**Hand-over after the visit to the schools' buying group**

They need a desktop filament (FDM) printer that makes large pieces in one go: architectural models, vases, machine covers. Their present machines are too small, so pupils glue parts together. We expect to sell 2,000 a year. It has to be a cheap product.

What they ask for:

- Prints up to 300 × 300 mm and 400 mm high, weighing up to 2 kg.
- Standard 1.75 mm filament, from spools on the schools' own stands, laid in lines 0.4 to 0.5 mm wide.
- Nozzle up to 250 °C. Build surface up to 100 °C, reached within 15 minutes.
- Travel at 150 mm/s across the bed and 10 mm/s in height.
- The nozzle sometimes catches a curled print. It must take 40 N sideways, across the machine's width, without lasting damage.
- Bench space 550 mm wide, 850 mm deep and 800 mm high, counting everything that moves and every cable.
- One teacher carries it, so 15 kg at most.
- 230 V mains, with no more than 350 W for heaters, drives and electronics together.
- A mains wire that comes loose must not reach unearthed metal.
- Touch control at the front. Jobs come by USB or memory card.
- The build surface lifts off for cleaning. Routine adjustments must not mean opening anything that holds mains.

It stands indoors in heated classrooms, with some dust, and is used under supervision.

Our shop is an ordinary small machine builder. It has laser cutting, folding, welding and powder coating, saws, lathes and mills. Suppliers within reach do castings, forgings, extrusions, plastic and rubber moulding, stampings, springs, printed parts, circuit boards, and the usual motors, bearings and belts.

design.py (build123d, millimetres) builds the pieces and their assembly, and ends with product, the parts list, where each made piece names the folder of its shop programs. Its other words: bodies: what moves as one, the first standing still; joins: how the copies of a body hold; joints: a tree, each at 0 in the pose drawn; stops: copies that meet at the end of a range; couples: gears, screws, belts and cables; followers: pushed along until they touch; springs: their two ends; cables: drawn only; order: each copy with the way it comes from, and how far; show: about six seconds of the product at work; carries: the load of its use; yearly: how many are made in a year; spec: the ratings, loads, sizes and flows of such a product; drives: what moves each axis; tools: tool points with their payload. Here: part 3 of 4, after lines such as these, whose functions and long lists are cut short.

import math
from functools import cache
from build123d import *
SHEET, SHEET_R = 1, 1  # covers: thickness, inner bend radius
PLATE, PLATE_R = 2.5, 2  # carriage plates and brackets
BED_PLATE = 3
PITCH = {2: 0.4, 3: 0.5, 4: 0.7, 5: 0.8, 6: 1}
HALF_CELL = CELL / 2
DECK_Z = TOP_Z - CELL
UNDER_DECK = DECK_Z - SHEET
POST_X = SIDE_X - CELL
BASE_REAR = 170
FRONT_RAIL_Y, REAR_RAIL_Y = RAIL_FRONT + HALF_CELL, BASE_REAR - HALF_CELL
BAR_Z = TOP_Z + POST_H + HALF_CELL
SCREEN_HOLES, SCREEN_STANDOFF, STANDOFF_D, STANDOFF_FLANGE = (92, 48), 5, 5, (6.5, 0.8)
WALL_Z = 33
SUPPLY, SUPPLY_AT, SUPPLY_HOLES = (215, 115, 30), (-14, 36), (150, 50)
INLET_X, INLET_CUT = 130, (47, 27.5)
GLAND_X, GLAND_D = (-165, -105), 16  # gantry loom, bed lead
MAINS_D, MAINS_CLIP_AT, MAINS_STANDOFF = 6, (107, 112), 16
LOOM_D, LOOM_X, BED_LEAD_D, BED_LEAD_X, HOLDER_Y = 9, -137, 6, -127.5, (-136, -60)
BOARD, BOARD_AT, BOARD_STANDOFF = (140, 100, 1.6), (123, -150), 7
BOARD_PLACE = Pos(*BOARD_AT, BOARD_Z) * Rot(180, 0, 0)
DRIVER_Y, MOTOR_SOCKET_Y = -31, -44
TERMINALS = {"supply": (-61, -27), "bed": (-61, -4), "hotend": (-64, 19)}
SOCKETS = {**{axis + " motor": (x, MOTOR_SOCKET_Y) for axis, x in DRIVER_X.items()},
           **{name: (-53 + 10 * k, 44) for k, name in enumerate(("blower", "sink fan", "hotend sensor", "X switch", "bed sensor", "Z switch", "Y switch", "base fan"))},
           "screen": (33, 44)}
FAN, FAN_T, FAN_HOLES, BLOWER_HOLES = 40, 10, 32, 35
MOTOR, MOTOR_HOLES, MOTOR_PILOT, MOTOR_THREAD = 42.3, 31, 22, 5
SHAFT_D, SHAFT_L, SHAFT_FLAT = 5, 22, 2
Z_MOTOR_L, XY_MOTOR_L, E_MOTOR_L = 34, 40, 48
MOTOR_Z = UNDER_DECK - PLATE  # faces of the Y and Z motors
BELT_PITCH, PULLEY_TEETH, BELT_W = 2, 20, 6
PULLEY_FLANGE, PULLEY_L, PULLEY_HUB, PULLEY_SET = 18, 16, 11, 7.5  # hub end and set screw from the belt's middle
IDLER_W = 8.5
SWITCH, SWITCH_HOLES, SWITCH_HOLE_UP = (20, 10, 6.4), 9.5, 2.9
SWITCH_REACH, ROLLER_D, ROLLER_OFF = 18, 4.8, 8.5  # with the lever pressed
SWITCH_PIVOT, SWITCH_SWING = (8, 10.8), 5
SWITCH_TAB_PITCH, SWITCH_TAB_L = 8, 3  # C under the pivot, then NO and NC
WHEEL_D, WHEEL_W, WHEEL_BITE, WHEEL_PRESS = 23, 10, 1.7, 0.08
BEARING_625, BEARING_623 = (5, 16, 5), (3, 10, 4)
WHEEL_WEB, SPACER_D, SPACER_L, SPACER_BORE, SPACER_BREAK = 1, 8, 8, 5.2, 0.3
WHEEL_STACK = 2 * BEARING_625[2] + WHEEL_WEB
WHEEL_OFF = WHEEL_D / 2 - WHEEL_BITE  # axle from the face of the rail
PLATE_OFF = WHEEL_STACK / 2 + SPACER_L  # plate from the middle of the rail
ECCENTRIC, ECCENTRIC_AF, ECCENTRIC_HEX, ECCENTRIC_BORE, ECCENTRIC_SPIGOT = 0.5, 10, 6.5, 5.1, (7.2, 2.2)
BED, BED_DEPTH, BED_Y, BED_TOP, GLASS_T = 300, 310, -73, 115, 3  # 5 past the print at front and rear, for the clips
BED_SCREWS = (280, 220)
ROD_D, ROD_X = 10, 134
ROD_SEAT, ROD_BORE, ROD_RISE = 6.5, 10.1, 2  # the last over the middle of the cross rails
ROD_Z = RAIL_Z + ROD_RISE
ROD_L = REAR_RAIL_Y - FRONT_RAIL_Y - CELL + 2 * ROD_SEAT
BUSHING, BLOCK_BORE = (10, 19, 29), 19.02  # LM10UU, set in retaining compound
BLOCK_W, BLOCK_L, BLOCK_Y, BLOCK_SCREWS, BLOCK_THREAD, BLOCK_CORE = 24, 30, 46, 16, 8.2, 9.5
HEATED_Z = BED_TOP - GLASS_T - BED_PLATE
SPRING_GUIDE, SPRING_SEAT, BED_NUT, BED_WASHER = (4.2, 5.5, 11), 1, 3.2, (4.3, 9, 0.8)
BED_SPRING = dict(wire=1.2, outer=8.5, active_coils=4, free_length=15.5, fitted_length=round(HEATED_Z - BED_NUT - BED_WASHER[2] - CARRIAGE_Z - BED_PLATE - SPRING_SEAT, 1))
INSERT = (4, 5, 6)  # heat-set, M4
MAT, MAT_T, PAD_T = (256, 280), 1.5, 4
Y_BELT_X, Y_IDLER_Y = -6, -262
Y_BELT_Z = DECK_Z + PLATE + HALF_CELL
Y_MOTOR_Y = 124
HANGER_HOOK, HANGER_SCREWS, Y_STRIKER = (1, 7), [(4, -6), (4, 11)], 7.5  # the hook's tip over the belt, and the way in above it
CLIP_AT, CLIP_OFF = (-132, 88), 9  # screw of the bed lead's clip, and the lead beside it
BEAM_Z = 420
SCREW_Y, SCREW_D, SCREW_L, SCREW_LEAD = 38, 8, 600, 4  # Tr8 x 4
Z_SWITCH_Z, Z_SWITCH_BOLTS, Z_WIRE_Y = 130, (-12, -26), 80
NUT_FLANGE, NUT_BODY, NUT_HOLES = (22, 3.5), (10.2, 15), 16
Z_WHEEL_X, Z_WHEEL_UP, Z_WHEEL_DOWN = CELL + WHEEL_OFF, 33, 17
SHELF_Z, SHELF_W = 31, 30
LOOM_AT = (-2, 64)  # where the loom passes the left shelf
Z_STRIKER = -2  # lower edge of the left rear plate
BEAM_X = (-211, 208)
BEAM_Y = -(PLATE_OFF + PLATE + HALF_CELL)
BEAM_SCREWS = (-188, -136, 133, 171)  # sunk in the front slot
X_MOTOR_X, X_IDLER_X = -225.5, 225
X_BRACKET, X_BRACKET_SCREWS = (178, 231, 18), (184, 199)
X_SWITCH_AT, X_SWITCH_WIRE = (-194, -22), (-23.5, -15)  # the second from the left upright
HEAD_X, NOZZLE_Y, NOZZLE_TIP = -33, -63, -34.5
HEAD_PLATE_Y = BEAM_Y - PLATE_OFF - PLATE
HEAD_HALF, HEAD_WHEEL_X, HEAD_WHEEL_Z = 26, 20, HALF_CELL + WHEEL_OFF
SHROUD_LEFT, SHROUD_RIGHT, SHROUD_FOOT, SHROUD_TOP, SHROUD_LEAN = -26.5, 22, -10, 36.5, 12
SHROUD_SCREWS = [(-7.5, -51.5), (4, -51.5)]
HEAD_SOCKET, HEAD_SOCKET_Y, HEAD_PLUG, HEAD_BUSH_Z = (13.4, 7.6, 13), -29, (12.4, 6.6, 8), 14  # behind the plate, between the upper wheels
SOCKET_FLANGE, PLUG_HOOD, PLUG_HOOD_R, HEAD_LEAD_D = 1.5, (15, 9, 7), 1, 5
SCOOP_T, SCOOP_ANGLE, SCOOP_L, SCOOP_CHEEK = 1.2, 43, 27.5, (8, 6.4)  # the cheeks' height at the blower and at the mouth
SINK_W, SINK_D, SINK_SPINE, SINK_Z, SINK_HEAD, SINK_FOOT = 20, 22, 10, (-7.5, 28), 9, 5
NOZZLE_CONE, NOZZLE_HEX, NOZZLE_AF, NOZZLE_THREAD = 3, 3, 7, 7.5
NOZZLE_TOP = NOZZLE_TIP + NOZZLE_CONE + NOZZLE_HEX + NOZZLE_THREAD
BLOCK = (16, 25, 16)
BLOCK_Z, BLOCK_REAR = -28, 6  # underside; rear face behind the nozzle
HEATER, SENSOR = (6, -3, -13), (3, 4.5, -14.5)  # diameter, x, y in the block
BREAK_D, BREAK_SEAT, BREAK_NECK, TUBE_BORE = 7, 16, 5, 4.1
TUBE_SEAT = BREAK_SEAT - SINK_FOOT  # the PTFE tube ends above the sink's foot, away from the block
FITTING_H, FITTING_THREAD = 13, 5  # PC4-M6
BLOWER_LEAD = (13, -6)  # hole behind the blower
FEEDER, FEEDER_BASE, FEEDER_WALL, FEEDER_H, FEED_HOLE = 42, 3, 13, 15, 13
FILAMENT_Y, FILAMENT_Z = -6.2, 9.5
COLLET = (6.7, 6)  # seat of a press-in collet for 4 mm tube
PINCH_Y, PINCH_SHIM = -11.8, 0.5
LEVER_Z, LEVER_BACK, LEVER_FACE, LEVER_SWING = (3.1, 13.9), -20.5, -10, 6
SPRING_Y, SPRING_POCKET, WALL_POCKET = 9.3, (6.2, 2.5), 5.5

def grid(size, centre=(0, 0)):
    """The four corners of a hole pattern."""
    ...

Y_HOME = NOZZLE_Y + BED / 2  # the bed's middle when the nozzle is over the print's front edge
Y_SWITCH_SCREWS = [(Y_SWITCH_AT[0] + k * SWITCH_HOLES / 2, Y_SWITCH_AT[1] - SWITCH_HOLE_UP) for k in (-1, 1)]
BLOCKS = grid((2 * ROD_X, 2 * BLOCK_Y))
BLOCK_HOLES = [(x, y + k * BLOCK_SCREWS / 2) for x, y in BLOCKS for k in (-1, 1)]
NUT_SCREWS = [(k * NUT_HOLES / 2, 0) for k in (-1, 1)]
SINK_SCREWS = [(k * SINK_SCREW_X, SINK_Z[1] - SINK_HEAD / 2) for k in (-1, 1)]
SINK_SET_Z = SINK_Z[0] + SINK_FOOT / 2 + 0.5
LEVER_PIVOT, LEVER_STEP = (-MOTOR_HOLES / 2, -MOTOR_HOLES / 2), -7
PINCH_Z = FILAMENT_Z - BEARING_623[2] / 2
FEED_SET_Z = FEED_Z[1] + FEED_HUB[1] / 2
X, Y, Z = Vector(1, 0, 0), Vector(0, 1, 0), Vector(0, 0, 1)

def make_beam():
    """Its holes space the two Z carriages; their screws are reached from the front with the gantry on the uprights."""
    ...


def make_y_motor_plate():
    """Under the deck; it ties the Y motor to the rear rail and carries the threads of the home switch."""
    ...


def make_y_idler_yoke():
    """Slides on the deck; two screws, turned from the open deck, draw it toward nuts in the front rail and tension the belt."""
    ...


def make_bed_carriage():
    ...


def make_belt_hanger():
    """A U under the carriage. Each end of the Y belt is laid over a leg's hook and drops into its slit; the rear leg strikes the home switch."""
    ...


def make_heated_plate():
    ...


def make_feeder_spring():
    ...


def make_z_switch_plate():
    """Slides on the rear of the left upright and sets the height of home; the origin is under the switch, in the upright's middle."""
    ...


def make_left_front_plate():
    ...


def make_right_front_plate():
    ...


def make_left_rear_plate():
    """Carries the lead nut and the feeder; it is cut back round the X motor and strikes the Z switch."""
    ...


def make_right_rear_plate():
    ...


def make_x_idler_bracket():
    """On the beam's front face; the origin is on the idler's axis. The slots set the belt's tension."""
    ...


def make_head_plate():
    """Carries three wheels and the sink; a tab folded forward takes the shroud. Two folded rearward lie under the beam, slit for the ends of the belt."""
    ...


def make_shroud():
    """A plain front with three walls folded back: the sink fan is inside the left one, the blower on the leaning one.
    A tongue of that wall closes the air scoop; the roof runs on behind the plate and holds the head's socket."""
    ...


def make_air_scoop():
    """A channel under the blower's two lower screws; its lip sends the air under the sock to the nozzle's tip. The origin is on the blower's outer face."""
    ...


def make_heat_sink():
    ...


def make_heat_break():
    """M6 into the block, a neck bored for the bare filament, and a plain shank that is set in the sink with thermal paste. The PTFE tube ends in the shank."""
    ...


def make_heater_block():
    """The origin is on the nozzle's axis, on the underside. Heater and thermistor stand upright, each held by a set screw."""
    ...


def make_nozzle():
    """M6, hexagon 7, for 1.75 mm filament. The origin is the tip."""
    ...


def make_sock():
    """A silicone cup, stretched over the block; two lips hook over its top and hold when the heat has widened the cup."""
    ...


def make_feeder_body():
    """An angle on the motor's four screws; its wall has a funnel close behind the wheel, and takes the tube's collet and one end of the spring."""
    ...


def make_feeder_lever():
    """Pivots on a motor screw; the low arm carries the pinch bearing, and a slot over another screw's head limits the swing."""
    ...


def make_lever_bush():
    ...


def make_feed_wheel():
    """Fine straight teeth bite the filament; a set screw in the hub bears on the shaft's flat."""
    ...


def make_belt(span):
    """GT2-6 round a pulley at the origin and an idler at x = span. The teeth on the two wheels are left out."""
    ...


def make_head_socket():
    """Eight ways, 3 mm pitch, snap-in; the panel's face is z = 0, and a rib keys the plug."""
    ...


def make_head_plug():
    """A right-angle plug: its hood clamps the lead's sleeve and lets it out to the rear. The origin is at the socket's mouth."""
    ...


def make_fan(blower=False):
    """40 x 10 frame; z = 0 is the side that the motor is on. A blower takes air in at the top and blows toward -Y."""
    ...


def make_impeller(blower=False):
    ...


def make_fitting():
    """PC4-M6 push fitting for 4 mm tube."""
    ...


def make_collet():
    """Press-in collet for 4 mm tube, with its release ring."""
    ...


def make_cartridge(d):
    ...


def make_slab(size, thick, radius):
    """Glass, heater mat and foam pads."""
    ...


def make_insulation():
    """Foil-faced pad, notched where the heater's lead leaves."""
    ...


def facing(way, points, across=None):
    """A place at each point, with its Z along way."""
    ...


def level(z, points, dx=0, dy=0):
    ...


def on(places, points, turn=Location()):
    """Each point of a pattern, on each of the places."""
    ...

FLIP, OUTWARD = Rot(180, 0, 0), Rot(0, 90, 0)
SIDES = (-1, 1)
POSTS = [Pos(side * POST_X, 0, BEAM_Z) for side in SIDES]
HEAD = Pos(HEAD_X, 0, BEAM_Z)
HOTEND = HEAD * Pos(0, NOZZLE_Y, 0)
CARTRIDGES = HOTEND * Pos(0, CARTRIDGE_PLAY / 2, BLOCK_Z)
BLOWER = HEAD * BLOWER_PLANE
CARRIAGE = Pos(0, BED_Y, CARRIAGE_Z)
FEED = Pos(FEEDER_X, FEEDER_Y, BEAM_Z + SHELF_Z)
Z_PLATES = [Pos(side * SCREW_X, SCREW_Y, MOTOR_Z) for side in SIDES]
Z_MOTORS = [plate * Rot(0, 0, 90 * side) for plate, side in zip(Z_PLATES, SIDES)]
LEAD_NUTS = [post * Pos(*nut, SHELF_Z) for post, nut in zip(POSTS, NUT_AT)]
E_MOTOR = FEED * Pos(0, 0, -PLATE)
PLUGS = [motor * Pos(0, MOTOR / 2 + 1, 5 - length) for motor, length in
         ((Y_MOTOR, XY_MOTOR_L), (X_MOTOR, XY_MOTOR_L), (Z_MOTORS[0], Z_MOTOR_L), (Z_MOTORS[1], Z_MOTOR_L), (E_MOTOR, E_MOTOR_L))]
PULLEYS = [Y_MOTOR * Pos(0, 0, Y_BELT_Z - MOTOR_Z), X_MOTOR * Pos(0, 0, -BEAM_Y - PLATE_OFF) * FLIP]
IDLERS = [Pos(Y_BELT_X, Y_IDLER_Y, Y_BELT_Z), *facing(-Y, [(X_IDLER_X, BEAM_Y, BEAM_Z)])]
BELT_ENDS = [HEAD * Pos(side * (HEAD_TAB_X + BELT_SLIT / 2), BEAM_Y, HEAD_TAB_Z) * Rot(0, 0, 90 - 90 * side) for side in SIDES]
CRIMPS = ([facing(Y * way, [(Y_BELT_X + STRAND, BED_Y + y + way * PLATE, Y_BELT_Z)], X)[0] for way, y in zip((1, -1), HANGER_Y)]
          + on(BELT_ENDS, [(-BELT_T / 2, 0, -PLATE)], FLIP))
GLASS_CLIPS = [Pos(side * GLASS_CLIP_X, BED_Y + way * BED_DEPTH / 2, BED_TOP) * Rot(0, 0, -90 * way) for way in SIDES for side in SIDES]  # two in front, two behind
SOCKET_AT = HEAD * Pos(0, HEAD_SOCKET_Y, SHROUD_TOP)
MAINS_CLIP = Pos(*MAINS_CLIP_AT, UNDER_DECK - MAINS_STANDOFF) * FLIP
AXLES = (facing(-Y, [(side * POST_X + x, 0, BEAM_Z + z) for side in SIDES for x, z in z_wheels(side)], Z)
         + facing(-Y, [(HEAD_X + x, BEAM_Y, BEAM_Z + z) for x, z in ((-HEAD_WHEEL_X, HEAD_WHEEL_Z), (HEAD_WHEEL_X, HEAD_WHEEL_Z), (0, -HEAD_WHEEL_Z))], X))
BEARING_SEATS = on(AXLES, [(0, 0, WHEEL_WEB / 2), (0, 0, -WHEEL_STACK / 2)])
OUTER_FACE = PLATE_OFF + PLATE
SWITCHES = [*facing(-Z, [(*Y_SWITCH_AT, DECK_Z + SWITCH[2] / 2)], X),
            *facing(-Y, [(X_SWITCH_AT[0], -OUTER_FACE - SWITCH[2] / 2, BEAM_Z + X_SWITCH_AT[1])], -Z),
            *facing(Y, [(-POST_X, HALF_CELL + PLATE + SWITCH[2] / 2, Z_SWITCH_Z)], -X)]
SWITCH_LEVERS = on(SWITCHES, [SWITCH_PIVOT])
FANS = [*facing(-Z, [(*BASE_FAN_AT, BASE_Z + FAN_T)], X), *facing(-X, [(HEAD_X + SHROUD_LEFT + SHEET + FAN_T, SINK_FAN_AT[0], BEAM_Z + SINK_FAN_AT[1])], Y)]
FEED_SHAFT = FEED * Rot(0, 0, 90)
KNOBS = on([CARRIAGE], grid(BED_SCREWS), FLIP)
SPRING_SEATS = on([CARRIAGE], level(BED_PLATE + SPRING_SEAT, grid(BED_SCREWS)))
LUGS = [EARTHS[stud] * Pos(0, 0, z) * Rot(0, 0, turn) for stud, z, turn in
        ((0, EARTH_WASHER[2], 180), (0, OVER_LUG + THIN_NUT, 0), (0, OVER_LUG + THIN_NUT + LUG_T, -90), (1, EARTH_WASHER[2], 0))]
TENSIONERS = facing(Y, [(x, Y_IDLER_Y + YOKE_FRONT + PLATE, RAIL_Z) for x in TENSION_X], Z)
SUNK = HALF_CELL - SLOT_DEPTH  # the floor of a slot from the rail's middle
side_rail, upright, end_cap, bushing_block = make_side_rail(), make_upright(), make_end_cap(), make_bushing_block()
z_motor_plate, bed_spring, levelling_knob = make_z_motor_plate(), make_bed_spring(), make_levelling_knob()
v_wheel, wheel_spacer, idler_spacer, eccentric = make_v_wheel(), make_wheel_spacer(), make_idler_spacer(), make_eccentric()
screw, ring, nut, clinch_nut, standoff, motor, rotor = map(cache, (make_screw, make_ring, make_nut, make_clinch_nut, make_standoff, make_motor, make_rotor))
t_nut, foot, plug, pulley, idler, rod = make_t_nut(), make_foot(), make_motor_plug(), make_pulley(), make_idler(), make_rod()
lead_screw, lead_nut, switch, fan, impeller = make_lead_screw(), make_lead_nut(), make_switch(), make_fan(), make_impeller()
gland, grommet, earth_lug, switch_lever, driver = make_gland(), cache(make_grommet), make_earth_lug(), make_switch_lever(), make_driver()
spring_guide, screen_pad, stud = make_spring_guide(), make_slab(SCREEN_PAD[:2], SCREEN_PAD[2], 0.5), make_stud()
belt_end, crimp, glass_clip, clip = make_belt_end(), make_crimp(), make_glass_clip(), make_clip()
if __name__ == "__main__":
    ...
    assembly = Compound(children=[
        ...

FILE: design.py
        facing(Z, [(Y_BELT_X, Y_MOTOR_Y, Y_BELT_Z)], -Y)[0] * make_belt(Y_MOTOR_Y - Y_IDLER_Y),  # Y belt-1
        facing(-Y, [(X_MOTOR_X, BEAM_Y, BEAM_Z)], X)[0] * make_belt(X_IDLER_X - X_MOTOR_X),  # X belt-1
        *[at * belt_end for at in BELT_ENDS],  # X belt end
        *[at * crimp for at in CRIMPS],  # Belt crimp
        *[at * switch for at in SWITCHES],  # Home switch
        *[at * Rot(0, 0, -SWITCH_SWING) * switch_lever for at in SWITCH_LEVERS],  # Switch lever
        *[at * screw("cap", 2, 8) for at in on(SWITCHES[1:], [(k * SWITCH_HOLES / 2, SWITCH_HOLE_UP, SWITCH[2] / 2) for k in SIDES])],  # Switch screw
        *[Pos(x, y, DECK_Z + SWITCH[2]) * ring(2.2, 5, 0.8) for x, y in Y_SWITCH_SCREWS],  # Switch washer
        *[Pos(x, y, DECK_Z + SWITCH[2] + 0.8) * screw("cap", 2, 10) for x, y in Y_SWITCH_SCREWS],  # Y switch screw
        # Y axis and bed
        Pos(Y_BELT_X, Y_MOTOR_Y, MOTOR_Z) * make_y_motor_plate(),  # Y motor plate-1
        Pos(Y_BELT_X, Y_IDLER_Y, DECK_Z) * make_y_idler_yoke(),  # Y idler yoke-1
        *[at * screw("cap", 4, 20) for at in TENSIONERS],  # Tension screw
        *[at * Pos(0, 0, -PLATE) * FLIP * nut(4, 7, 3.2) for at in TENSIONERS],  # Tension nut
        *[at * rod for at in facing(Y, [(side * ROD_X, FRONT_RAIL_Y + HALF_CELL - ROD_SEAT, ROD_Z) for side in SIDES])],  # Y rod
        *[facing(Y * way, [(side * ROD_X, y + way * SUNK, ROD_Z)])[0] * screw("cap", 4, 16) for way, y in ((-1, FRONT_RAIL_Y), (1, REAR_RAIL_Y)) for side in SIDES],  # Rod screw
        *[Pos(x, BED_Y + y, ROD_Z) * bushing_block for x, y in BLOCKS],  # Bushing block
        *[at * ring(BUSHING[0] + 0.04, BUSHING[1], BUSHING[2], -BUSHING[2] / 2) for at in facing(Y, level(ROD_Z, BLOCKS, dy=BED_Y))],  # Ball bushing
        CARRIAGE * make_bed_carriage(),  # Bed carriage-1
        *[at * screw("button", 4, 10) for at in on([CARRIAGE], level(BED_PLATE, BLOCK_HOLES))],  # Block screw
        CARRIAGE * make_belt_hanger(),  # Belt hanger-1
        *[at * screw("button", 4, 12) for at in on([CARRIAGE], level(BED_PLATE, HANGER_SCREWS))],  # Hanger screw
        *[at * nut(4, 7, 3.2, 1.8) for at in on([CARRIAGE], level(-PLATE, HANGER_SCREWS), FLIP)],  # Hanger nut
        CARRIAGE * Pos(*CLIP_AT, BED_PLATE) * clip,  # Lead clip-1
        CARRIAGE * Pos(*CLIP_AT, BED_PLATE + 2) * screw("button", 3, 6),  # Clip screw-1
        Pos(0, BED_Y, HEATED_Z) * make_heated_plate(),  # Heated plate-1
        Pos(0, BED_Y, HEATED_Z - MAT_T) * make_slab(MAT, MAT_T, 3),  # Heater mat-1
        Pos(0, BED_Y, HEATED_Z - MAT_T - PAD_T) * make_insulation(),  # Bed insulation-1
        Pos(0, BED_Y, BED_TOP - GLASS_T) * make_slab((BED, BED_DEPTH), GLASS_T, 2),  # Glass-1
        *[at * glass_clip for at in GLASS_CLIPS],  # Glass clip
        *[Pos(x, BED_Y + y, HEATED_Z + BED_PLATE) * screw("countersunk", 4, 30) for x, y in grid(BED_SCREWS)],  # Bed screw
        *[Pos(x, BED_Y + y, HEATED_Z) * FLIP * nut(4, 7, BED_NUT) for x, y in grid(BED_SCREWS)],  # Bed nut
        *[at * Pos(0, 0, BED_SPRING["fitted_length"]) * ring(*BED_WASHER) for at in SPRING_SEATS],  # Bed washer
        *[at * spring_guide for at in on([CARRIAGE], level(BED_PLATE, grid(BED_SCREWS)))],  # Spring guide
        *[at * bed_spring for at in SPRING_SEATS],  # Bed spring
        *[at * levelling_knob for at in KNOBS],  # Levelling knob
        *[at * Pos(0, 0, INSERT[2]) * ring(*INSERT, -INSERT[2]) for at in KNOBS],  # Knob insert
        # Z axis: left, then right
        *[at * motor(Z_MOTOR_L) for at in Z_MOTORS],  # Z motor
        *[at * lead_screw for at in Z_MOTORS],  # Lead screw
        *[at * z_motor_plate for at in Z_PLATES],  # Z motor plate
        *[at * screw("countersunk", 3, 6) for at in on(Z_PLATES, level(PLATE, grid(MOTOR_HOLES)))],  # Z motor screw
        Pos(-POST_X, 0, Z_SWITCH_Z) * make_z_switch_plate(),  # Z switch plate-1
        *[at * lead_nut for at in LEAD_NUTS],  # Lead nut
        *[at * screw("button", 3, 6) for at in on(LEAD_NUTS, level(NUT_FLANGE[1], NUT_SCREWS))],  # Nut screw
        POSTS[0] * make_left_front_plate(),  # Left front plate-1
        POSTS[0] * make_left_rear_plate(),  # Left rear plate-1
        POSTS[1] * make_right_front_plate(),  # Right front plate-1
        POSTS[1] * make_right_rear_plate(),  # Right rear plate-1
        # Wheels
        *[at * v_wheel for at in AXLES[:6]],  # V-wheel
        *[at * v_wheel for at in AXLES[6:]],  # Head V-wheel
        *[at * ring(9.1, BEARING_625[1], BEARING_625[2]) for at in BEARING_SEATS],  # Wheel bearing outer
        *[at * ring(BEARING_625[0], 8.5, BEARING_625[2]) for at in BEARING_SEATS],  # Wheel bearing inner
        *[at * ring(5.1, 8, WHEEL_WEB, -WHEEL_WEB / 2) for at in AXLES],  # Wheel shim
        *[at * wheel_spacer for at in on(AXLES[:8], [(0, 0, WHEEL_STACK / 2)]) + on(AXLES[:2] + AXLES[3:5], [(0, 0, -PLATE_OFF)])],  # Wheel spacer
        *[at * eccentric for at in on(AXLES[2:6:3], [(-ECCENTRIC, 0, -PLATE_OFF)]) + on(AXLES[8:], [(-ECCENTRIC, 0, PLATE_OFF)], FLIP)],  # Eccentric
        *[at * screw("low", 5, 40) for at in on(AXLES[:6], [(0, 0, OUTER_FACE)])],  # Z wheel bolt
        *[at * screw("low", 5, 30) for at in on(AXLES[6:8], [(0, 0, OUTER_FACE)]) + on(AXLES[8:], [(0, 0, -WHEEL_STACK / 2)], FLIP)],  # Head wheel bolt

        *[at * ring(5.3, 10, 1) for at in on(AXLES[2:6:3], [(0, 0, -OUTER_FACE)], FLIP) + on(AXLES[8:], [(0, 0, OUTER_FACE)])],  # Wheel washer
        *[at * nut(5, 8, 4.7, 1.5) for at in [axle * Pos(0, 0, -OUTER_FACE - (k % 3 == 2)) * FLIP for k, axle in enumerate(AXLES[:6])]
          + on(AXLES[6:8], [(0, 0, -WHEEL_STACK / 2)], FLIP) + on(AXLES[8:], [(0, 0, OUTER_FACE + 1)]) + on(IDLERS[1:], [(0, 0, -IDLER_W / 2)], FLIP)
          + facing(-Z, [(Y_BELT_X, Y_IDLER_Y, DECK_Z)], Y)],  # Lock nut
        # Beam and head
        Pos(BEAM_X[0], BEAM_Y, BEAM_Z) * make_beam(),  # Beam-1
        *[at * screw("cap", 4, 18) for at in facing(-Y, [(x, BEAM_Y - SUNK, BEAM_Z) for x in BEAM_SCREWS])],  # Beam screw
        Pos(X_IDLER_X, BEAM_Y - HALF_CELL, BEAM_Z) * make_x_idler_bracket(),  # X idler bracket-1
        HEAD * make_head_plate(),  # Head plate-1
        HOTEND * make_heat_sink(),  # Heat sink-1
        *[at * screw("cap", 3, 35) for at in facing(-Y, [(HEAD_X + x, NOZZLE_Y - SINK_D / 2, BEAM_Z + z) for x, z in SINK_SCREWS])],  # Sink screw
        HOTEND * make_heat_break(),  # Heat break-1
        HOTEND * Pos(BREAK_D / 2 - 0.02 + 6, 0, SINK_SET_Z) * OUTWARD * screw("set", 3, 6),  # Break set screw-1
        HOTEND * Pos(0, 0, BLOCK_Z) * make_heater_block(),  # Heater block-1
        HOTEND * Pos(0, 0, NOZZLE_TIP) * make_nozzle(),  # Nozzle-1
        CARTRIDGES * Pos(*HEATER[1:], 1) * make_cartridge(HEATER[0]),  # Heater cartridge-1
        CARTRIDGES * Pos(*SENSOR[1:], 1) * make_cartridge(SENSOR[0]),  # Thermistor-1
        *[at * screw("set", 3, 3) for at in on([CARTRIDGES], [(x, BLOCK_REAR - BLOCK[1], BLOCK[2] / 2) for _, x, _ in (HEATER, SENSOR)], Rot(90, 0, 0))],  # Block set screw
        HOTEND * Pos(0, 0, BLOCK_Z) * make_sock(),  # Sock-1
        HOTEND * Pos(0, 0, SINK_Z[1]) * make_fitting(),  # Tube fitting-1
        HEAD * make_shroud(),  # Shroud-1
        *[at * screw("button", 3, 5) for at in on([HEAD], level(SHROUD_TOP, SHROUD_SCREWS))],  # Shroud screw
        SOCKET_AT * make_head_socket(),  # Head socket-1
        SOCKET_AT * Pos(0, 0, SOCKET_FLANGE) * make_head_plug(),  # Head plug-1
        BLOWER * make_fan(blower=True),  # Blower-1
        BLOWER * make_impeller(blower=True),  # Blower impeller-1
        BLOWER * Pos(0, 0, FAN_T) * make_air_scoop(),  # Air scoop-1
        *[at * screw("cap", 2, 14) for at in on([BLOWER], level(FAN_T, grid(BLOWER_HOLES)[1::2]) + level(FAN_T + SCOOP_T, grid(BLOWER_HOLES)[::2]))],  # Blower screw
        *[at * nut(2, 4, 1.6) for at in on([BLOWER], level(-SHEET, grid(BLOWER_HOLES)), FLIP)],  # Blower nut
        # Feeder
        E_MOTOR * motor(E_MOTOR_L),  # Feeder motor-1
        FEED_SHAFT * Pos(0, 0, -PLATE) * rotor(E_MOTOR_L),  # Feeder motor rotor-1
        FEED * make_feeder_body(),  # Feeder body-1
        FEED * Pos(FEEDER / 2, FILAMENT_Y, FILAMENT_Z) * OUTWARD * make_collet(),  # Tube collet-1
        *[at * screw("button", 3, 22) for at in on([FEED], level(FEEDER_H, [LEVER_PIVOT, *grid(MOTOR_HOLES)[2:]]))],  # Feeder screw
        FEED * Pos(*grid(MOTOR_HOLES)[1], FEEDER_BASE) * screw("cap", 3, 10),  # Lever stop screw-1
        FEED_SHAFT * make_feed_wheel(),  # Feed wheel-1
        FEED_SHAFT * Pos(SHAFT_FLAT + 3, 0, FEED_SET_Z) * OUTWARD * screw("set", 3, 3),  # Feed set screw-1
        FEED * make_feeder_lever(),  # Feeder lever-1
        FEED * Pos(*LEVER_PIVOT, FEEDER_BASE) * make_lever_bush(),  # Lever bush-1
        FEED * Pos(LEVER_FACE - SPRING_POCKET[1], SPRING_Y, FILAMENT_Z) * OUTWARD * make_feeder_spring(),  # Feeder spring-1
        FEED * Pos(0, PINCH_Y, PINCH_Z) * ring(3.1, 5, PINCH_SHIM, -PINCH_SHIM),  # Pinch shim-1
        FEED * Pos(0, PINCH_Y, PINCH_Z) * ring(5.6, BEARING_623[1], BEARING_623[2]),  # Pinch bearing outer-1
        FEED * Pos(0, PINCH_Y, PINCH_Z) * ring(BEARING_623[0], 5.2, BEARING_623[2]),  # Pinch bearing inner-1
        FEED * Pos(0, PINCH_Y, PINCH_Z + BEARING_623[2]) * screw("cap", 3, 8),  # Pinch screw-1
    ])


# The product

def each(name, *numbers):
    return [f"{name}-{n}" for n in numbers]


def span(name, first, last):
    return each(name, *range(first, last + 1))


def put(way, travel, *copies):
    """A step of the order; copies are names or lists of names."""
    return {"put": [name for item in copies for name in ([item] if isinstance(item, str) else item)], "from": [round(v, 4) for v in way], "travel": travel}


def group(name, first, *steps):
    return {"group": name, "steps": [{"put": [first] if isinstance(first, str) else first}, *steps]}


def made(name, material, finish, **more):
    return {name: {"folder": name.lower().replace(" ", "_").replace("-", "_"), "material": material, "finish": finish, **more}}


def bought(what, names, finish="blackened steel", **more):
    return {name: {"bought": what, "finish": finish, **more} for name in names.split(", ")}


def thread(d, start, end, male=False, pitch=None):
    return {"male": male, "d": d, "pitch": pitch or PITCH[d], "from": list(start), "to": list(end)}


def tapped(d, points, z0, z1):
    return [thread(d, (x, y, z0), (x, y, z1)) for x, y in points]


def spot(place, *offset):
    return [round(v, 3) for v in (place * Pos(*offset or (0, 0, 0))).position]


def hinge(name, carrier, place, **more):
    return {"name": name, "type": "hinge", "on": carrier, "moves": name, "at": spot(place), "axis": [round(v, 5) for v in Plane(place).z_dir], **more}


def cable(d, *run, radius=None, finish="black rubber"):
    """From corner to corner, with round bends. In run, a body's name stands before the corners that lie on it; the first is the frame."""
    corners, body = [], "frame"
    for item in run:
        if isinstance(item, str):
            body = item
        else:
            corners.append((body, Vector(item)))
    legs = [b - a for (_, a), (_, b) in zip(corners, corners[1:])]
    room = [leg.length / (1 if k in (0, len(legs) - 1) else 2) - 0.2 for k, leg in enumerate(legs)]
    through = [(*corners[0], legs[0])]
    for k, (body, corner) in enumerate(corners[1:-1]):
        back = min((radius or 3.2 * d) * math.tan(math.radians(legs[k].get_angle(legs[k + 1])) / 2), *room[k:k + 2])
        through += [(body, corner + legs[k + n].normalized() * (2 * n - 1) * back, legs[k + n]) for n in (0, 1)]
    through.append((*corners[-1], legs[-1]))
    return {"d": d, "finish": finish, "through": [[body, [round(v, 2) for v in point], [round(v, 3) for v in way.normalized()]] for body, point, way in through]}


BLACK, ANODISED, STEEL, RAIL = "#2c2c2e paint", "#2c2c2e anodised", "steel DC01", "aluminium 6063-T6"
MOTOR_THREADS = tapped(3, grid(MOTOR_HOLES), 0, -MOTOR_THREAD)
Z_DRIVE = "stepper motor NEMA 17 x 34, 0.9 A, 0.28 Nm, with integral lead screw Tr8 x 4 x 600 and brass flange nut"
pieces = {
    **{k: v for name in ("Side rail", "Front rail", "Rear rail", "Upright", "Top bar", "Beam", "Bushing block", "Feeder body") for k, v in made(name, RAIL, ANODISED).items()},
    **{k: v for name in ("Base tray", "Front cover", "Bottom cover", "Y motor plate", "Y idler yoke", "Belt hanger", "Z motor plate", "Z switch plate", "Left front plate", "Left rear plate",
                         "Right front plate", "Right rear plate", "X idler bracket", "Head plate", "Shroud", "Air scoop") for k, v in made(name, STEEL, BLACK).items()},
    **made("End cap", "rubber EPDM", "#2c2c2e rubber"),
    **made("Levelling knob", "ABS", "#2c2c2e plastic"),
    **made("Main board", "FR4", "blue plastic"),
    **made("Bed carriage", "aluminium 5052-H32", ANODISED),
    **made("Heated plate", "aluminium 5052-H32", "aluminium"),
    **made("Bed spring", "spring steel", "steel"),
    **made("Feeder spring", "spring steel", "steel"),
    **made("V-wheel", "acetal (POM)", "white plastic"),
    **made("Head V-wheel", "acetal (POM)", "#2c2c2e plastic", folder="v_wheel"),
    **made("Wheel spacer", "aluminium 6061-T6", "aluminium"),
    **made("Idler spacer", "aluminium 6061-T6", "aluminium"),
    **made("Eccentric", "stainless steel 303", "stainless steel"),
    **made("Heat sink", RAIL, "aluminium"),
    **made("Heat break", "titanium Ti-6Al-4V", "steel", threads=[thread(6, (0, 0, NOZZLE_TOP), (0, 0, BLOCK_Z + BLOCK[2]), True)]),
    **made("Heater block", "aluminium 6061-T6", "aluminium", threads=tapped(6, [(0, 0)], 0, BLOCK[2])),
    **made("Nozzle", "brass C360", "brass", threads=[thread(6, (0, 0, NOZZLE_CONE + NOZZLE_HEX + 1.5), (0, 0, NOZZLE_TOP - NOZZLE_TIP), True)]),
    **made("Sock", "silicone", "#303030 rubber"),
    **made("Feeder lever", "aluminium 6061-T6", ANODISED),
    **made("Lever bush", "brass C360", "brass"),
    **made("Feed wheel", "stainless steel 303", "stainless steel"),
    # Standard fasteners and bearings. Outside the hotend, plain nuts, set screws, and the screws of lead nuts and pinch roller take threadlocker, which isn't listed
    **bought("ISO4762 M5x45", "Front rail screw"), **bought("ISO4762 M5x25", "Frame screw, Upright screw"),
    **bought("ISO4762 M4x20", "Tension screw"), **bought("ISO4762 M4x18", "Beam screw"), **bought("ISO4762 M4x16", "Rod screw"), **bought("ISO4762 M3x35", "Sink screw"),
    **bought("ISO4762 M3x10", "Lever stop screw"), **bought("ISO4762 M3x8", "Pinch screw"), **bought("ISO4762 M2x8", "Switch screw"),
    **bought("ISO4762 M2x10", "Y switch screw"), **bought("ISO4762 M2x14", "Blower screw"),
    **bought("ISO7380 M5x25", "Y idler screw, X idler screw"),
    **bought("ISO7380 M4x5", "Supply screw"), **bought("ISO7380 M4x8", "Tray screw, Bracket screw"), **bought("ISO7380 M4x12", "Hanger screw"),
    **bought("ISO7380 M4x10", "Foot screw, Block screw"), **bought("ISO7380 M3x5", "Shroud screw, Screen screw"),
    **bought("ISO7380 M3x6", "Cover screw, Board screw, X motor screw, Clip screw, Nut screw"),
    **bought("ISO7380 M3x8", "Y motor screw, Mains clip screw"), **bought("ISO7380 M3x14", "Fan screw"), **bought("ISO7380 M3x22", "Feeder screw"),
    **bought("ISO10642 M4x30", "Bed screw", "zinc steel"), **bought("ISO10642 M3x6", "Z motor screw"),
    **bought("ISO4032 M4", "Bed nut, Tension nut"), **bought("ISO4032 M3", "Fan nut"), **bought("ISO4032 M2", "Blower nut"), **bought("ISO4035 M4", "Inlet earth nut", "zinc steel"),
    **bought("ISO4026 M3x3", "Block set screw, Feed set screw"), **bought("ISO4026 M3x6", "Pulley set screw, Break set screw"),
    **bought("ISO7040 M5", "Lock nut"), **bought("ISO10511 M4", "Earth nut, Hanger nut", "zinc steel"),
    **bought("ISO7089 M5", "Wheel washer"), **bought("ISO7089 M4", "Bed washer"), **bought("washer 2.2 x 5 x 0.8", "Switch washer", material="steel"),
    **bought("heavy washer DIN 7349 4.3 x 12 x 1.6", "Tray washer", "zinc steel", material="steel"), **bought("serrated washer DIN 6798 4.3 x 8 x 0.5", "Earth washer", "zinc steel", material="steel"),
    **bought("CLINCH M3", "Clinch nut", "zinc steel"), **bought("CLINCH M4", "Foot nut", "zinc steel"), **bought("STUD M4x12", "Earth stud", "zinc steel"),
    **bought("INSERT M4x6", "Knob insert", "brass"),
    **{k: v for name, length in (("Screen standoff", SCREEN_STANDOFF), ("Board standoff", BOARD_STANDOFF), ("Mains standoff", MAINS_STANDOFF)) for k, v in
       bought(f"weld standoff M3 x {length}", name, BLACK, material="mild steel S235", threads=tapped(3, [(0, 0)], length, STANDOFF_FLANGE[1])).items()},
    **bought("BEARING 625", "Wheel bearing outer, Wheel bearing inner", "steel"), **bought("BEARING 623", "Pinch bearing outer, Pinch bearing inner", "steel"),
    **bought("GLAND M16", "Cable gland", "black plastic"),
    **bought("low-head socket screw M5 x 40", "Z wheel bolt", material="steel", threads=[thread(5, (0, 0, 0), (0, 0, -40), True)]),
    **bought("low-head socket screw M5 x 30", "Head wheel bolt", material="steel", threads=[thread(5, (0, 0, 0), (0, 0, -30), True)]),
    **bought("T-slot nut M4 with spring ball, slot 6", "T-nut", "zinc steel", material="steel", threads=tapped(4, [(0, 0)], -1, -5.1)),
    **bought("gland lock nut M16 x 1.5", "Gland nut", "black plastic", material="PA6", threads=[thread(16, (0, 0, 0), (0, 0, 5), pitch=1.5)]),
    **bought("shim washer 5 x 8 x 1", "Wheel shim", "steel", material="steel"), **bought("shim washer 3 x 5 x 0.5", "Pinch shim", "steel", material="steel"),
    # Drive parts
    **bought("stepper motor NEMA 17 x 40, 1.2 A, 0.42 Nm", "Belt motor", material="steel", grams=225, threads=MOTOR_THREADS),
    **bought("stepper motor NEMA 17 x 40, 1.2 A, 0.42 Nm", "Belt motor rotor", material="steel", grams=55),
    **bought(Z_DRIVE, "Z motor", material="steel", grams=180, threads=MOTOR_THREADS),
    **bought(Z_DRIVE, "Lead screw", "stainless steel", material="stainless steel 304", grams=230), **bought(Z_DRIVE, "Lead nut", "brass", material="brass"),
    **bought("stepper motor NEMA 17 x 48, 1.2 A, 0.5 Nm", "Feeder motor", material="steel", grams=285, threads=MOTOR_THREADS),
    **bought("stepper motor NEMA 17 x 48, 1.2 A, 0.5 Nm", "Feeder motor rotor", material="steel", grams=70),
    **bought("JST PH plug, 6 ways, keyed", "Motor plug", "white plastic", material="PA6"),
    **bought("GT2 pulley, 20 teeth, bore 5", "Pulley", "aluminium", material="aluminium", threads=[thread(3, (8, 0, -PULLEY_SET), (2.5, 0, -PULLEY_SET))]),
    **bought("GT2 idler pulley, 20 teeth, on ball bearings, bore 5", "Idler", material="aluminium"), **bought("GT2 idler pulley, 20 teeth, on ball bearings, bore 5", "Idler hub", "steel", material="steel"),
    **bought("GT2-6 timing belt, glass cord, 810 long", "Y belt", "black rubber", material="rubber"),
    **bought("GT2-6 timing belt, glass cord, 920 long", "X belt", "black rubber", material="rubber"),
    **bought("end of the GT2-6 timing belt", "X belt end", "black rubber", material="rubber"),
    **bought("crimp sleeve for GT2-6 belt", "Belt crimp", material="steel"),
    **bought("hardened and ground shaft 10 h6 x 448, ends tapped M4", "Y rod", "blackened steel", material="steel", threads=tapped(4, [(0, 0)], 0, 12) + tapped(4, [(0, 0)], ROD_L, ROD_L - 12)),
    **bought("linear ball bushing LM10UU", "Ball bushing", "steel", material="steel", grams=30),
    **bought("push fitting PC4-M6", "Tube fitting", "brass", material="brass", threads=[thread(6, (0, 0, 0), (0, 0, -FITTING_THREAD), True)]),
    **bought("barbed press-in collet for 4 mm tube", "Tube collet", "black plastic", material="brass"),
    # Electrics
    **bought("power supply 230 V to 24 V 350 W, enclosed, with fan", "Power supply", "aluminium", material="aluminium", grams=760, threads=tapped(4, grid(SUPPLY_HOLES), 0, 5)),
    **bought("mains inlet IEC C14 with 5 A fuse and two-pole rocker switch, snap-in", "Mains inlet", "black plastic", material="PA6", grams=25),
    **bought("stepper driver module A4988, 35 V 2 A, with heat sink", "Stepper driver", "aluminium", material="FR4", grams=4),
    **bought("3.5 inch TFT touchscreen module 5 V 1 W", "Touchscreen", "white plastic", material="glass", grams=50),
    **bought("roller lever microswitch KW12", "Home switch", "#2c2c2e plastic", material="PA6", grams=2),
    **bought("roller lever microswitch KW12", "Switch lever", material="steel"),
    **bought("fan 40 x 10, 24 V 2 W", "Fan", "black plastic", material="PBT-GF30", grams=8),
    **bought("fan 40 x 10, 24 V 2 W", "Fan impeller", "black plastic", material="PBT-GF30", grams=5),
    **bought("blower fan 40 x 10, 24 V 2 W", "Blower, Blower impeller", "#2c2c2e plastic", material="PBT-GF30", grams=6),
    **bought("silicone heater mat 24 V 220 W with 100 k thermistor and thermal fuse, self-adhesive", "Heater mat", "black rubber", material="silicone", grams=140),
    **bought("heater cartridge 6 x 15, 24 V 40 W", "Heater cartridge", "steel", material="steel", grams=3),
    **bought("thermistor cartridge 3 x 15, NTC 100 k", "Thermistor", "steel", material="steel"),
    **bought("crimp ring terminal M4", "Earth lug", "zinc steel", material="copper"),
    **{k: v for name, size in (("Rail bush", "sleeve 3.4 x 5.5 x 15"), ("Deck bush", "3.4 x 5 x 3.5"), ("Plate bush", "3.4 x 5 x 2.5"), ("Head bush", "5 x 8 x 2.5"))
       for k, v in bought(f"rubber grommet {size}", name, "black rubber", material="rubber").items()},
    **bought("panel socket, 8 ways, 3 mm pitch, 5 A, snap-in", "Head socket", "black plastic", material="PA6"),
    **bought("right-angle cable plug, 8 ways, 3 mm pitch, 5 A, keyed, with strain-relief hood", "Head plug", "black plastic", material="PA6"),
    **bought("self-adhesive cable clamp 9 mm", "Loom clip", "white plastic", material="PA6"), **bought("self-adhesive cable clamp 6 mm", "Bed lead clip", "white plastic", material="PA6"),
    **bought("nylon P-clip cable clamp 6 mm", "Lead clip, Mains clip", "black plastic", material="PA6"),
    # Others
    **bought("flanged spacer 4.2 x 5.5 x 11", "Spring guide", material="steel"),
    **bought("self-adhesive foam tape 3 x 1.5", "Screen pad", "black rubber", material="foam"),
    **bought("rubber foot 20 x 9 with steel washer", "Foot", "black rubber", material="rubber"),
    **bought("foil-faced insulation pad 4 mm, 200 C, self-adhesive", "Bed insulation", "black rubber", material="foam", grams=25),
    **bought("tempered glass build plate 300 x 310 x 3", "Glass", "clear", material="glass"),
    **bought("spring steel glass-bed clip for 6 mm", "Glass clip", material="spring steel", flexible=True),
}

WHEELS = [f"{where} wheel {n}" for where in ("left", "right", "head") for n in (1, 2, 3)]
TYRES = span("V-wheel", 1, 6) + span("Head V-wheel", 1, 3)
seated = lambda name, wheels: [f"{name}-{2 * w - k}" for w in wheels for k in (1, 0)]
bodies = {
    "frame": [],
    "bed": [*span("Bushing block", 1, 4), *span("Ball bushing", 1, 4), "Bed carriage-1", *span("Block screw", 1, 8), "Belt hanger-1", *span("Hanger screw", 1, 2), *span("Hanger nut", 1, 2),
            *span("Belt crimp", 1, 2), "Lead clip-1", "Clip screw-1", *span("Spring guide", 1, 4), *span("Bed spring", 1, 4)],
    "hot plate": ["Heated plate-1", "Heater mat-1", "Bed insulation-1", "Glass-1", *[name for piece in ("Glass clip", "Bed screw", "Bed nut", "Bed washer") for name in span(piece, 1, 4)]],
    **{f"knob {n}": [f"Levelling knob-{n}", f"Knob insert-{n}"] for n in range(1, 5)},
    "gantry": ["Beam-1", "Left front plate-1", "Left rear plate-1", "Right front plate-1", "Right rear plate-1", *span("Beam screw", 1, 4), *span("T-nut", 17, 18), *span("Bracket screw", 7, 8),
               *span("Wheel bearing inner", 1, 12), *span("Wheel shim", 1, 6), *span("Wheel spacer", 1, 6), *span("Wheel spacer", 9, 12), *span("Eccentric", 1, 2),
               *span("Z wheel bolt", 1, 6), *span("Wheel washer", 1, 2), *span("Lock nut", 1, 6), *span("Lead nut", 1, 2), *span("Nut screw", 1, 4),
               "Belt motor-2", *span("X motor screw", 1, 4), "Cable gland-3", "Gland nut-3", *each("Motor plug", 2, 5), "X idler bracket-1", "Idler hub-2", "Idler spacer-2", "X idler screw-1", "Lock nut-10",
               "X belt-1", "Home switch-2", *span("Plate bush", 1, 2), *span("Switch screw", 1, 2), "Feeder motor-1", "Feeder body-1", *span("Feeder screw", 1, 3), "Lever stop screw-1",
               "Lever bush-1", "Feeder spring-1", "Tube collet-1"],
    "head": ["Head plate-1", *span("Wheel bearing inner", 13, 18), *span("Wheel shim", 7, 9), *span("Wheel spacer", 7, 8), "Eccentric-3", *span("Head wheel bolt", 1, 3),
             "Wheel washer-3", *span("Lock nut", 7, 9), *span("X belt end", 1, 2), *span("Belt crimp", 3, 4), "Heat sink-1", *span("Sink screw", 1, 2), "Heat break-1",
             "Break set screw-1", "Heater block-1", "Nozzle-1", "Heater cartridge-1", "Thermistor-1", *span("Block set screw", 1, 2), "Sock-1", "Tube fitting-1",
             "Shroud-1", "Head bush-1", "Head socket-1", "Head plug-1", *span("Shroud screw", 1, 2), "Fan-2", *span("Fan screw", 5, 8), *span("Fan nut", 5, 8),
             "Blower-1", "Air scoop-1", *span("Blower screw", 1, 4), *span("Blower nut", 1, 4)],
    **{f"{axis} pulley": [f"Belt motor rotor-{n}", f"Pulley-{n}", f"Pulley set screw-{n}"] for n, axis in ((1, "Y"), (2, "X"))},
    "Y idler": ["Idler-1"], "X idler": ["Idler-2"],
    "left screw": ["Lead screw-1"], "right screw": ["Lead screw-2"],
    **{name: [TYRES[n - 1], *seated("Wheel bearing outer", [n])] for n, name in enumerate(WHEELS, 1)},
    "feed": ["Feeder motor rotor-1", "Feed wheel-1", "Feed set screw-1"],
    "lever": ["Feeder lever-1", "Pinch shim-1", "Pinch bearing inner-1", "Pinch screw-1"],
    "pinch roller": ["Pinch bearing outer-1"],
    **{f"{axis} switch": [f"Switch lever-{n}"] for n, axis in enumerate("YXZ", 1)},
    "base fan": ["Fan impeller-1"], "sink fan": ["Fan impeller-2"], "blower": ["Blower impeller-1"],
}

joins = [
    *[[f"End cap-{n}", rail, "press"] for n, rail in enumerate(("Rear rail-1", "Rear rail-1", "Top bar-1", "Top bar-1"), 1)],
    *[[name, "Base tray-1", "press"] for name in (*span("Clinch nut", 1, 4), *span("Foot nut", 1, 4), "Earth stud-1")], ["Earth stud-2", "Bottom cover-1", "press"],
    *[[name, "Front cover-1", "press"] for name in span("Clinch nut", 5, 10)],
    *[[name, sheet, "weld"] for piece, sheet in (("Board standoff", "Base tray-1"), ("Screen standoff", "Front cover-1")) for name in span(piece, 1, 4)],
    ["Mains inlet-1", "Base tray-1", "snap"], ["Rail bush-1", "Side rail-1", "snap"],
    ["Deck bush-1", "Y motor plate-1", "snap"], ["Plate bush-1", "Left front plate-1", "snap"], ["Plate bush-2", "Left rear plate-1", "snap"], ["Head bush-1", "Head plate-1", "snap"],
    ["Head socket-1", "Shroud-1", "snap"], ["Head plug-1", "Head socket-1", "press"], ["Mains standoff-1", "Base tray-1", "weld"],
    *[[f"Motor plug-{n}", name, "press"] for n, name in enumerate(("Belt motor-1", "Belt motor-2", "Z motor-1", "Z motor-2", "Feeder motor-1"), 1)],  # friction locks
    *[[f"Ball bushing-{n}", f"Bushing block-{n}", "glue"] for n in range(1, 5)],
    *[[f"Knob insert-{n}", f"Levelling knob-{n}", "press"] for n in range(1, 5)],  # knurled, and melted in
    *[[name, tyre, "press"] for n, tyre in enumerate(TYRES, 1) for name in seated("Wheel bearing outer", [n])],
    *[[name, "Main board-1", "solder"] for name in span("Stepper driver", 1, 5)],  # only their sockets are soldered; the drivers plug in
    ["Heater mat-1", "Heated plate-1", "glue"], ["Bed insulation-1", "Heater mat-1", "glue"], *[[name, "Front cover-1", "glue"] for name in span("Screen pad", 1, 2)],
    *[[name, plate, "clamp"] for name in span("Glass clip", 1, 4) for plate in ("Glass-1", "Heated plate-1")],  # the plate slides under the glass as it warms
    *[[f"Belt crimp-{n + 2}", f"X belt end-{n}", "crimp"] for n in (1, 2)],
    ["Loom clip-1", "Base tray-1", "glue"], ["Bed lead clip-1", "Base tray-1", "glue"], ["Sock-1", "Heater block-1", "press"], ["Tube collet-1", "Feeder body-1", "press"],
]

# Each slide runs from its home switch to a stop past the 300 x 300 x 400 that it prints. The controller ends Z at 410, for the filament tube's sake.
X_RANGE = [X_SWITCH_AT[0] + SWITCH_REACH + HEAD_HALF - HEAD_X, X_BRACKET_SCREWS[0] - 3.3 - HEAD_HALF - HEAD_X]
Y_RANGE = [FRONT_RAIL_Y + HALF_CELL + BLOCK_Y + BLOCK_L / 2 - BED_Y, Y_HOME - BED_Y]
Z_RANGE = [Z_SWITCH_Z + SWITCH_REACH - Z_STRIKER - BEAM_Z, BAR_Z - HALF_CELL - math.sqrt((WHEEL_D / 2) ** 2 - WHEEL_OFF ** 2) - Z_WHEEL_UP - BEAM_Z]
BED_GIVE = SPRING_GUIDE[2] - SPRING_SEAT - BED_SPRING["fitted_length"]
KNOB_TRAVEL = (-INSERT[2] - 0.2, 2.5)  # off its screw, and drawn up
joints = [
    {"name": "Y", "type": "slide", "on": "frame", "moves": "bed", "at": [0, BED_Y, ROD_Z], "axis": [0, 1, 0], "range": Y_RANGE},
    {"name": "Z", "type": "slide", "on": "frame", "moves": "gantry", "at": [0, 0, BEAM_Z], "axis": [0, 0, 1], "range": Z_RANGE},
    {"name": "X", "type": "slide", "on": "gantry", "moves": "head", "at": [HEAD_X, BEAM_Y, BEAM_Z], "axis": [1, 0, 0], "range": X_RANGE},
    {"name": "levelling", "type": "slide", "on": "bed", "moves": "hot plate", "at": [0, BED_Y, HEATED_Z], "axis": [0, 0, 1], "range": [BED_GIVE, 0]},
    *[{"name": f"knob {n}", "type": "screw", "on": "hot plate", "moves": f"knob {n}", "at": spot(knob), "axis": [0, 0, 1], "pitch": PITCH[4],
       "range": [360 * mm / PITCH[4] for mm in KNOB_TRAVEL], "after": {"levelling": -KNOB_TRAVEL[1]}, "comes_out": True, "holds_by": [f"Levelling knob-{n}", "Bed carriage-1"]}
      for n, knob in enumerate(KNOBS, 1)],
    hinge("feed", "gantry", FEED * Pos(0, 0, FILAMENT_Z)),
    hinge("Y pulley", "frame", PULLEYS[0]), hinge("Y idler", "frame", IDLERS[0]),
    hinge("X pulley", "gantry", PULLEYS[1] * FLIP), hinge("X idler", "gantry", IDLERS[1]),
    hinge("left screw", "frame", Z_MOTORS[0]), hinge("right screw", "frame", Z_MOTORS[1]),
    *[hinge(name, "gantry" if k < 6 else "head", axle) for k, (name, axle) in enumerate(zip(WHEELS, AXLES))],
    hinge("lever", "gantry", FEED * Pos(*LEVER_PIVOT, FILAMENT_Z), range=[-LEVER_SWING, 0], holds_by="hand"),
    hinge("pinch roller", "lever", FEED * Pos(0, PINCH_Y, FILAMENT_Z)),
    *[hinge(f"{axis} switch", "gantry" if axis == "X" else "frame", place, range=[0, SWITCH_SWING]) for axis, place in zip("YXZ", SWITCH_LEVERS)],
    hinge("base fan", "frame", FANS[0] * Pos(0, 0, 5)), hinge("sink fan", "head", FANS[1] * Pos(0, 0, 5)), hinge("blower", "head", BLOWER * Pos(0, 0, 5)),
]
stops = [{"joint": joint, "at": at, "between": pair} for joint, at, pair in (
    ("X", X_RANGE[0], ["Head plate-1", "Switch lever-2"]), ("X", X_RANGE[1], ["Head plate-1", "Bracket screw-7"]),
    ("Y", Y_RANGE[0], ["Bushing block-1", "Front rail-1"]), ("Y", Y_RANGE[1], ["Belt hanger-1", "Switch lever-1"]),
    ("Z", Z_RANGE[0], ["Left rear plate-1", "Switch lever-3"]), ("Z", Z_RANGE[1], ["V-wheel-1", "End cap-3"]),
    ("levelling", BED_GIVE, ["Bed washer-1", "Spring guide-1"]), ("levelling", 0, ["Levelling knob-1", "Bed carriage-1"]),
    ("lever", 0, ["Feeder lever-1", "Lever stop screw-1"]), ("lever", -LEVER_SWING, ["Feeder lever-1", "Lever stop screw-1"]))]
followers = [{"joint": f"{axis} switch", "between": [f"Switch lever-{n}", striker], "toward": -1}
             for n, (axis, striker) in enumerate(zip("YXZ", ("Belt hanger-1", "Head plate-1", "Left rear plate-1")), 1)]
BELT_RATIO = 360 / (BELT_PITCH * PULLEY_TEETH)
couples = [
    {"follows": "Y pulley", "drive": "Y", "ratio": BELT_RATIO, "between": ["Pulley-1", "Belt crimp-1"], "belt": "Y belt-1"},
    {"follows": "Y idler", "drive": "Y pulley", "between": ["Idler-1", "Pulley-1"], "belt": "Y belt-1"},
    {"follows": "X pulley", "drive": "X", "ratio": BELT_RATIO, "between": ["Pulley-2", "Belt crimp-3"], "belt": "X belt-1"},
    {"follows": "X idler", "drive": "X pulley", "between": ["Idler-2", "Pulley-2"], "belt": "X belt-1"},
    *[{"follows": name, "drive": "Z" if k < 6 else "X", "between": [TYRES[k], ("Upright-1", "Upright-2", "Beam-1")[k // 3]], "friction": True} for k, name in enumerate(WHEELS)],
    *[{"follows": f"{side} screw", "drive": "Z", "ratio": -360 / SCREW_LEAD, "between": [f"Lead screw-{n}", f"Lead nut-{n}"], "unit": True} for n, side in ((1, "left"), (2, "right"))],
]
# Peak is the motor's holding torque through its gearing, rated 60% of it.
# Z has two motors in step on screws of 35% efficiency; their sum is listed under the left one
drives = [
    {"joint": "Y", "by": ["Belt motor-1", "Belt motor rotor-1"], "rated": 40, "peak": 66, "speed": 150},
    {"joint": "X", "by": ["Belt motor-2", "Belt motor rotor-2"], "rated": 40, "peak": 66, "speed": 150},
    {"joint": "Z", "by": ["Z motor-1", "Lead screw-1"], "rated": 185, "peak": 308, "speed": 10},
    {"joint": "feed", "by": ["Feeder motor-1", "Feeder motor rotor-1"], "rated": 0.3, "peak": 0.5, "speed": 520},
]

# Rails
#   230 V, 2 A: inlet with 5 A fuse and two-pole switch to the supply, live and neutral in one clamped sheath; earth to the tray's stud, and on to the supply and the bottom cover. The switch cuts all drives and heaters.
#   24 V, 14.6 A: supply to the board's J1 on two 2.5 mm2 wires. It feeds the bed (9.2 A), the hotend (1.7 A), five drivers (2.5 A) and three fans (0.25 A).
#   5 V, 1 A: step-down converter U1, for the screen and the gate buffer. 3.3 V, 0.3 A: regulator U2, for the controller, card and sensors.
# Loads and inputs
#   X, Y, feeder and both Z motors: one A4988 each (1.2 A a phase; Z 0.9), on four cores of 22 AWG; X and feeder through the gantry loom.
#   Bed heater: Q1, 14 AWG in the bed lead, with its thermistor. Hotend heater: Q2; blower: Q3; sink fan: always on; thermistor: all through loom, head lead and the head's 8-way plug.
#   X switch: through the loom. Y and Z switches, base fan and screen: leads of their own. There are no brakes or encoders.
#   The bed is behind a 15 A fuse and the mat's thermal fuse, all else behind 7.5 A. The hotend has no thermal fuse: the controller switches it off on a sensor fault.
#   USB: both data lines pass the TVS array U5 at the socket; the host's 5 V reaches only its clamp.
#   The leads end at the board in ferrules and JST plugs (XH: motors, switches, thermistors; PH: fans, screen), and are bundled with ties; these aren't drawn
LOOM_START, BED_LEAD_START = Vector(0, -192, 27), Vector(10, -146, 36)
LOOM_END = Vector(LOOM_AT[0] - POST_X, LOOM_AT[1], BEAM_Z + SHELF_Z - 12)
HEAD_LEAD_END = Vector(spot(SOCKET_AT, 0, PLUG_HOOD[1] / 2, SOCKET_FLANGE + PLUG_HOOD[2] / 2))
MAINS_START, MAINS_END = Vector(spot(MAINS_CLIP, CLIP_OFF, -9, 4.2)), Vector(96, 69, 27)
TUBE_START = Vector(spot(FEED, FEEDER / 2 - COLLET[1], FILAMENT_Y, FILAMENT_Z))
CLIP = Vector(spot(CARRIAGE, CLIP_AT[0] + CLIP_OFF, CLIP_AT[1], BED_PLATE + 4.2))
X_SWITCH_HOLE = Vector(X_SWITCH_WIRE[0] - POST_X, 0, BEAM_Z + X_SWITCH_WIRE[1])
POLES = ((-1, "black rubber"), (1, "red rubber"))
BLACK_PAIR, HOT_PAIR = ("black rubber",) * 2, ("silicone",) * 2
SOCKET_ROW = BOARD_AT[1] - MOTOR_SOCKET_Y
LOW_Z, LANE_Z = 17, 25  # heights at which leads cross the base


def from_socket(name, z=LANE_Z):
    """Straight down out of a socket of the board."""
    x, y, top = spot(BOARD_PLACE, *SOCKETS[name], BOARD[2] + 2)
    return (x, y, top), (x, y, z)


def from_terminal(name, pole=0):
    """Out of a screw terminal on the board's left edge."""
    x, y, z = spot(BOARD_PLACE, -BOARD[0] / 2 + 3, TERMINALS[name][1] + pole * 3, BOARD[2] + 4)
    return (x, y, z), (x - 24 - 3 * pole, y, z)


def to_supply(number, x):
    """Along the floor from x, and up into one of the supply's nine terminals."""
    end = Vector(SUPPLY_AT[0] + SUPPLY[0] / 2 - 10, SUPPLY_AT[1] + 9.5 * (5 - number), UNDER_DECK - 16)
    return (x, end.Y, LANE_Z), (end.X, end.Y, LANE_Z), end


def to_plug(number, lead):
    return spot(PLUGS[number - 1], 0, 8 + lead, 0), spot(PLUGS[number - 1], 0, 8, 0)


def into(trunk, dy, dz):
    return trunk + (24, dy, dz), trunk + (0, dy, dz)


def out_of(trunk, dx, dy, lead):
    return trunk + (dx, dy, 0), trunk + (dx, dy, -lead)


def twin(d, *run, colours=("red rubber", "black rubber"), ends=((), ())):
    """Two wires side by side along one run, from which each may go on to an end of its own."""
    return [cable(d, *[p if isinstance(p, str) else Vector(p) + (X + Y + Z) * (0.43 * way * d) for p in run], *end, finish=colour) for way, colour, end in zip(SIDES, colours, ends)]


def switch_tabs(number):
    """A home switch is wired on C and NC, so that a broken wire reads as pressed."""
    return [[spot(SWITCHES[number - 1], x, -SWITCH_TAB_L, 0)] for x in (SWITCH_TAB_PITCH, -SWITCH_TAB_PITCH)]

def in_head(dx, dz):
    """Down out of the head's socket and forward through the bush in the plate."""
    x, z = HEAD_X + dx, BEAM_Z + HEAD_BUSH_Z + dz
    return "head", spot(SOCKET_AT, 2 * dx, dz, -HEAD_SOCKET[2]), (x, HEAD_SOCKET_Y + dz, z), (x, HEAD_PLATE_Y - 6, z)


def from_lug(number, lead):
    return spot(LUGS[number - 1], 0, 14, 1.8), spot(LUGS[number - 1], 0, 14 + lead, 1.8)


inlet_tab = lambda k, lead: [(INLET_X + 14 * k, BASE_REAR - 29 - y, WALL_Z) for y in (0, lead)]
cables = [
    cable(4, "gantry", TUBE_START, TUBE_START + (20, 0, 0), (-79, 131, 492), (-42, 142, 520), "head", (HEAD_X, NOZZLE_Y, 492), spot(HOTEND, 0, 0, SINK_Z[0] + BREAK_SEAT - TUBE_SEAT), radius=36, finish="#2c2c2e plastic"),
    # Mains: live and neutral in their sheath, with tails too short to reach anything but earthed metal; earth to the stud, on to the supply and, with slack, to the bottom cover
    cable(MAINS_D, MAINS_START, (MAINS_START.X, MAINS_END.Y, MAINS_START.Z), MAINS_END),
    cable(2.5, *inlet_tab(-1, 10), MAINS_START - X * 1.3, finish="brown rubber"),
    cable(2.5, *inlet_tab(1, 10), MAINS_START + (1.3, 10, -5), MAINS_START + X * 1.3, finish="blue rubber"),
    *[cable(2.5, MAINS_END + Y * dy, *to_supply(number, 0)[1:], finish=colour) for number, dy, colour in ((1, 1.3, "brown rubber"), (2, -1.3, "blue rubber"))],
    cable(2.5, *inlet_tab(0, 11), *reversed(from_lug(1, 10)), finish="green rubber"),
    cable(2.5, *from_lug(2, 33), *to_supply(3, 104), finish="green rubber"),
    cable(2.5, *from_lug(3, 44), (178, 145, 32), *reversed(from_lug(4, 26)), finish="green rubber"),
    # 24 V, minus and plus
    cable(3.5, *from_terminal("supply", -1), (35, -85, 40), (112, -50, 34), *to_supply(6, 112)),
    cable(3.5, *from_terminal("supply", 1), (29, -80, 40), (107, -44, 34), *to_supply(8, 107), finish="red rubber"),
    # Gantry loom in a braided sleeve, with its tails at the board and under the shelf; 800 of it lies between its glands, for a wide bow at the top of Z
    cable(LOOM_D, LOOM_START, (LOOM_X, LOOM_START.Y, WALL_Z), (LOOM_X, 80, WALL_Z), (GLAND_X[0], 138, WALL_Z), (GLAND_X[0], 240, WALL_Z), (-235, 275, 70),
          "gantry", (-220, 280, 526), LOOM_END + (0, 0, 88), LOOM_END, radius=50),
    cable(3, *from_socket("E motor", 22), (24, SOCKET_ROW, 22), *into(LOOM_START, 2.5, -1.5)),
    cable(3, *from_socket("X motor", 18), (28, SOCKET_ROW, 18), *into(LOOM_START, 0, -2.8)),
    *[cable(1.8, *from_terminal("hotend", pole), *into(LOOM_START, 1.5 - pole, 2), finish=colour) for pole, colour in POLES],
    *[cable(1.6, *from_socket(name, LOOM_START.Z + dz), *into(LOOM_START, -2, dz)) for name, dz in (("blower", 2.7), ("sink fan", 0.9), ("hotend sensor", -0.9), ("X switch", -2.7))],
    cable(3, "gantry", *out_of(LOOM_END, -2.5, -1.5, 19), (-185.5, 44, BEAM_Z), *to_plug(2, 10)),
    cable(3, "gantry", *out_of(LOOM_END, -1, 2.5, 33), (-160, 96, 405.5), *to_plug(5, 13)),
    *twin(1.2, "gantry", *out_of(LOOM_END, -2.5, 1.5, 30), X_SWITCH_HOLE + Y * 40, X_SWITCH_HOLE - Y * 19, colours=BLACK_PAIR, ends=switch_tabs(2)),
    # Head lead in a braided sleeve: tied along the tube behind the portal, it passes level under the top bar into its plug's hood. Then the wires from the head's socket
    cable(HEAD_LEAD_D, "gantry", *out_of(LOOM_END, 2, 0, 24), (-150, 104, 420), (-124, 110, 467), (-79, 146, 495), (-42, 153, 526), "head", HEAD_LEAD_END + Y * 90, HEAD_LEAD_END, radius=44),
    *[wire for d, (_, x, y), dx, dz, lane in ((1.6, HEATER, -0.6, -0.6, 2), (0.9, SENSOR, 1.4, -0.6, 6)) for wire in
      twin(d, *in_head(dx, dz), *[spot(HOTEND, SINK_W / 2 + 3.5, v, lane) for v in (SINK_D / 2 + 4, -SINK_D / 2 - 5)],
           *[spot(HOTEND, x, y, BLOCK_Z + BLOCK[2] + z) for z in (12, 0)], colours=HOT_PAIR)],
    *twin(1, *in_head(-1, 1.2), spot(FANS[1], 18, -5, 0)),
    *twin(1, *in_head(0.8, 1.2), spot(BLOWER, *BLOWER_LEAD, -4), spot(BLOWER, *BLOWER_LEAD, 0)),
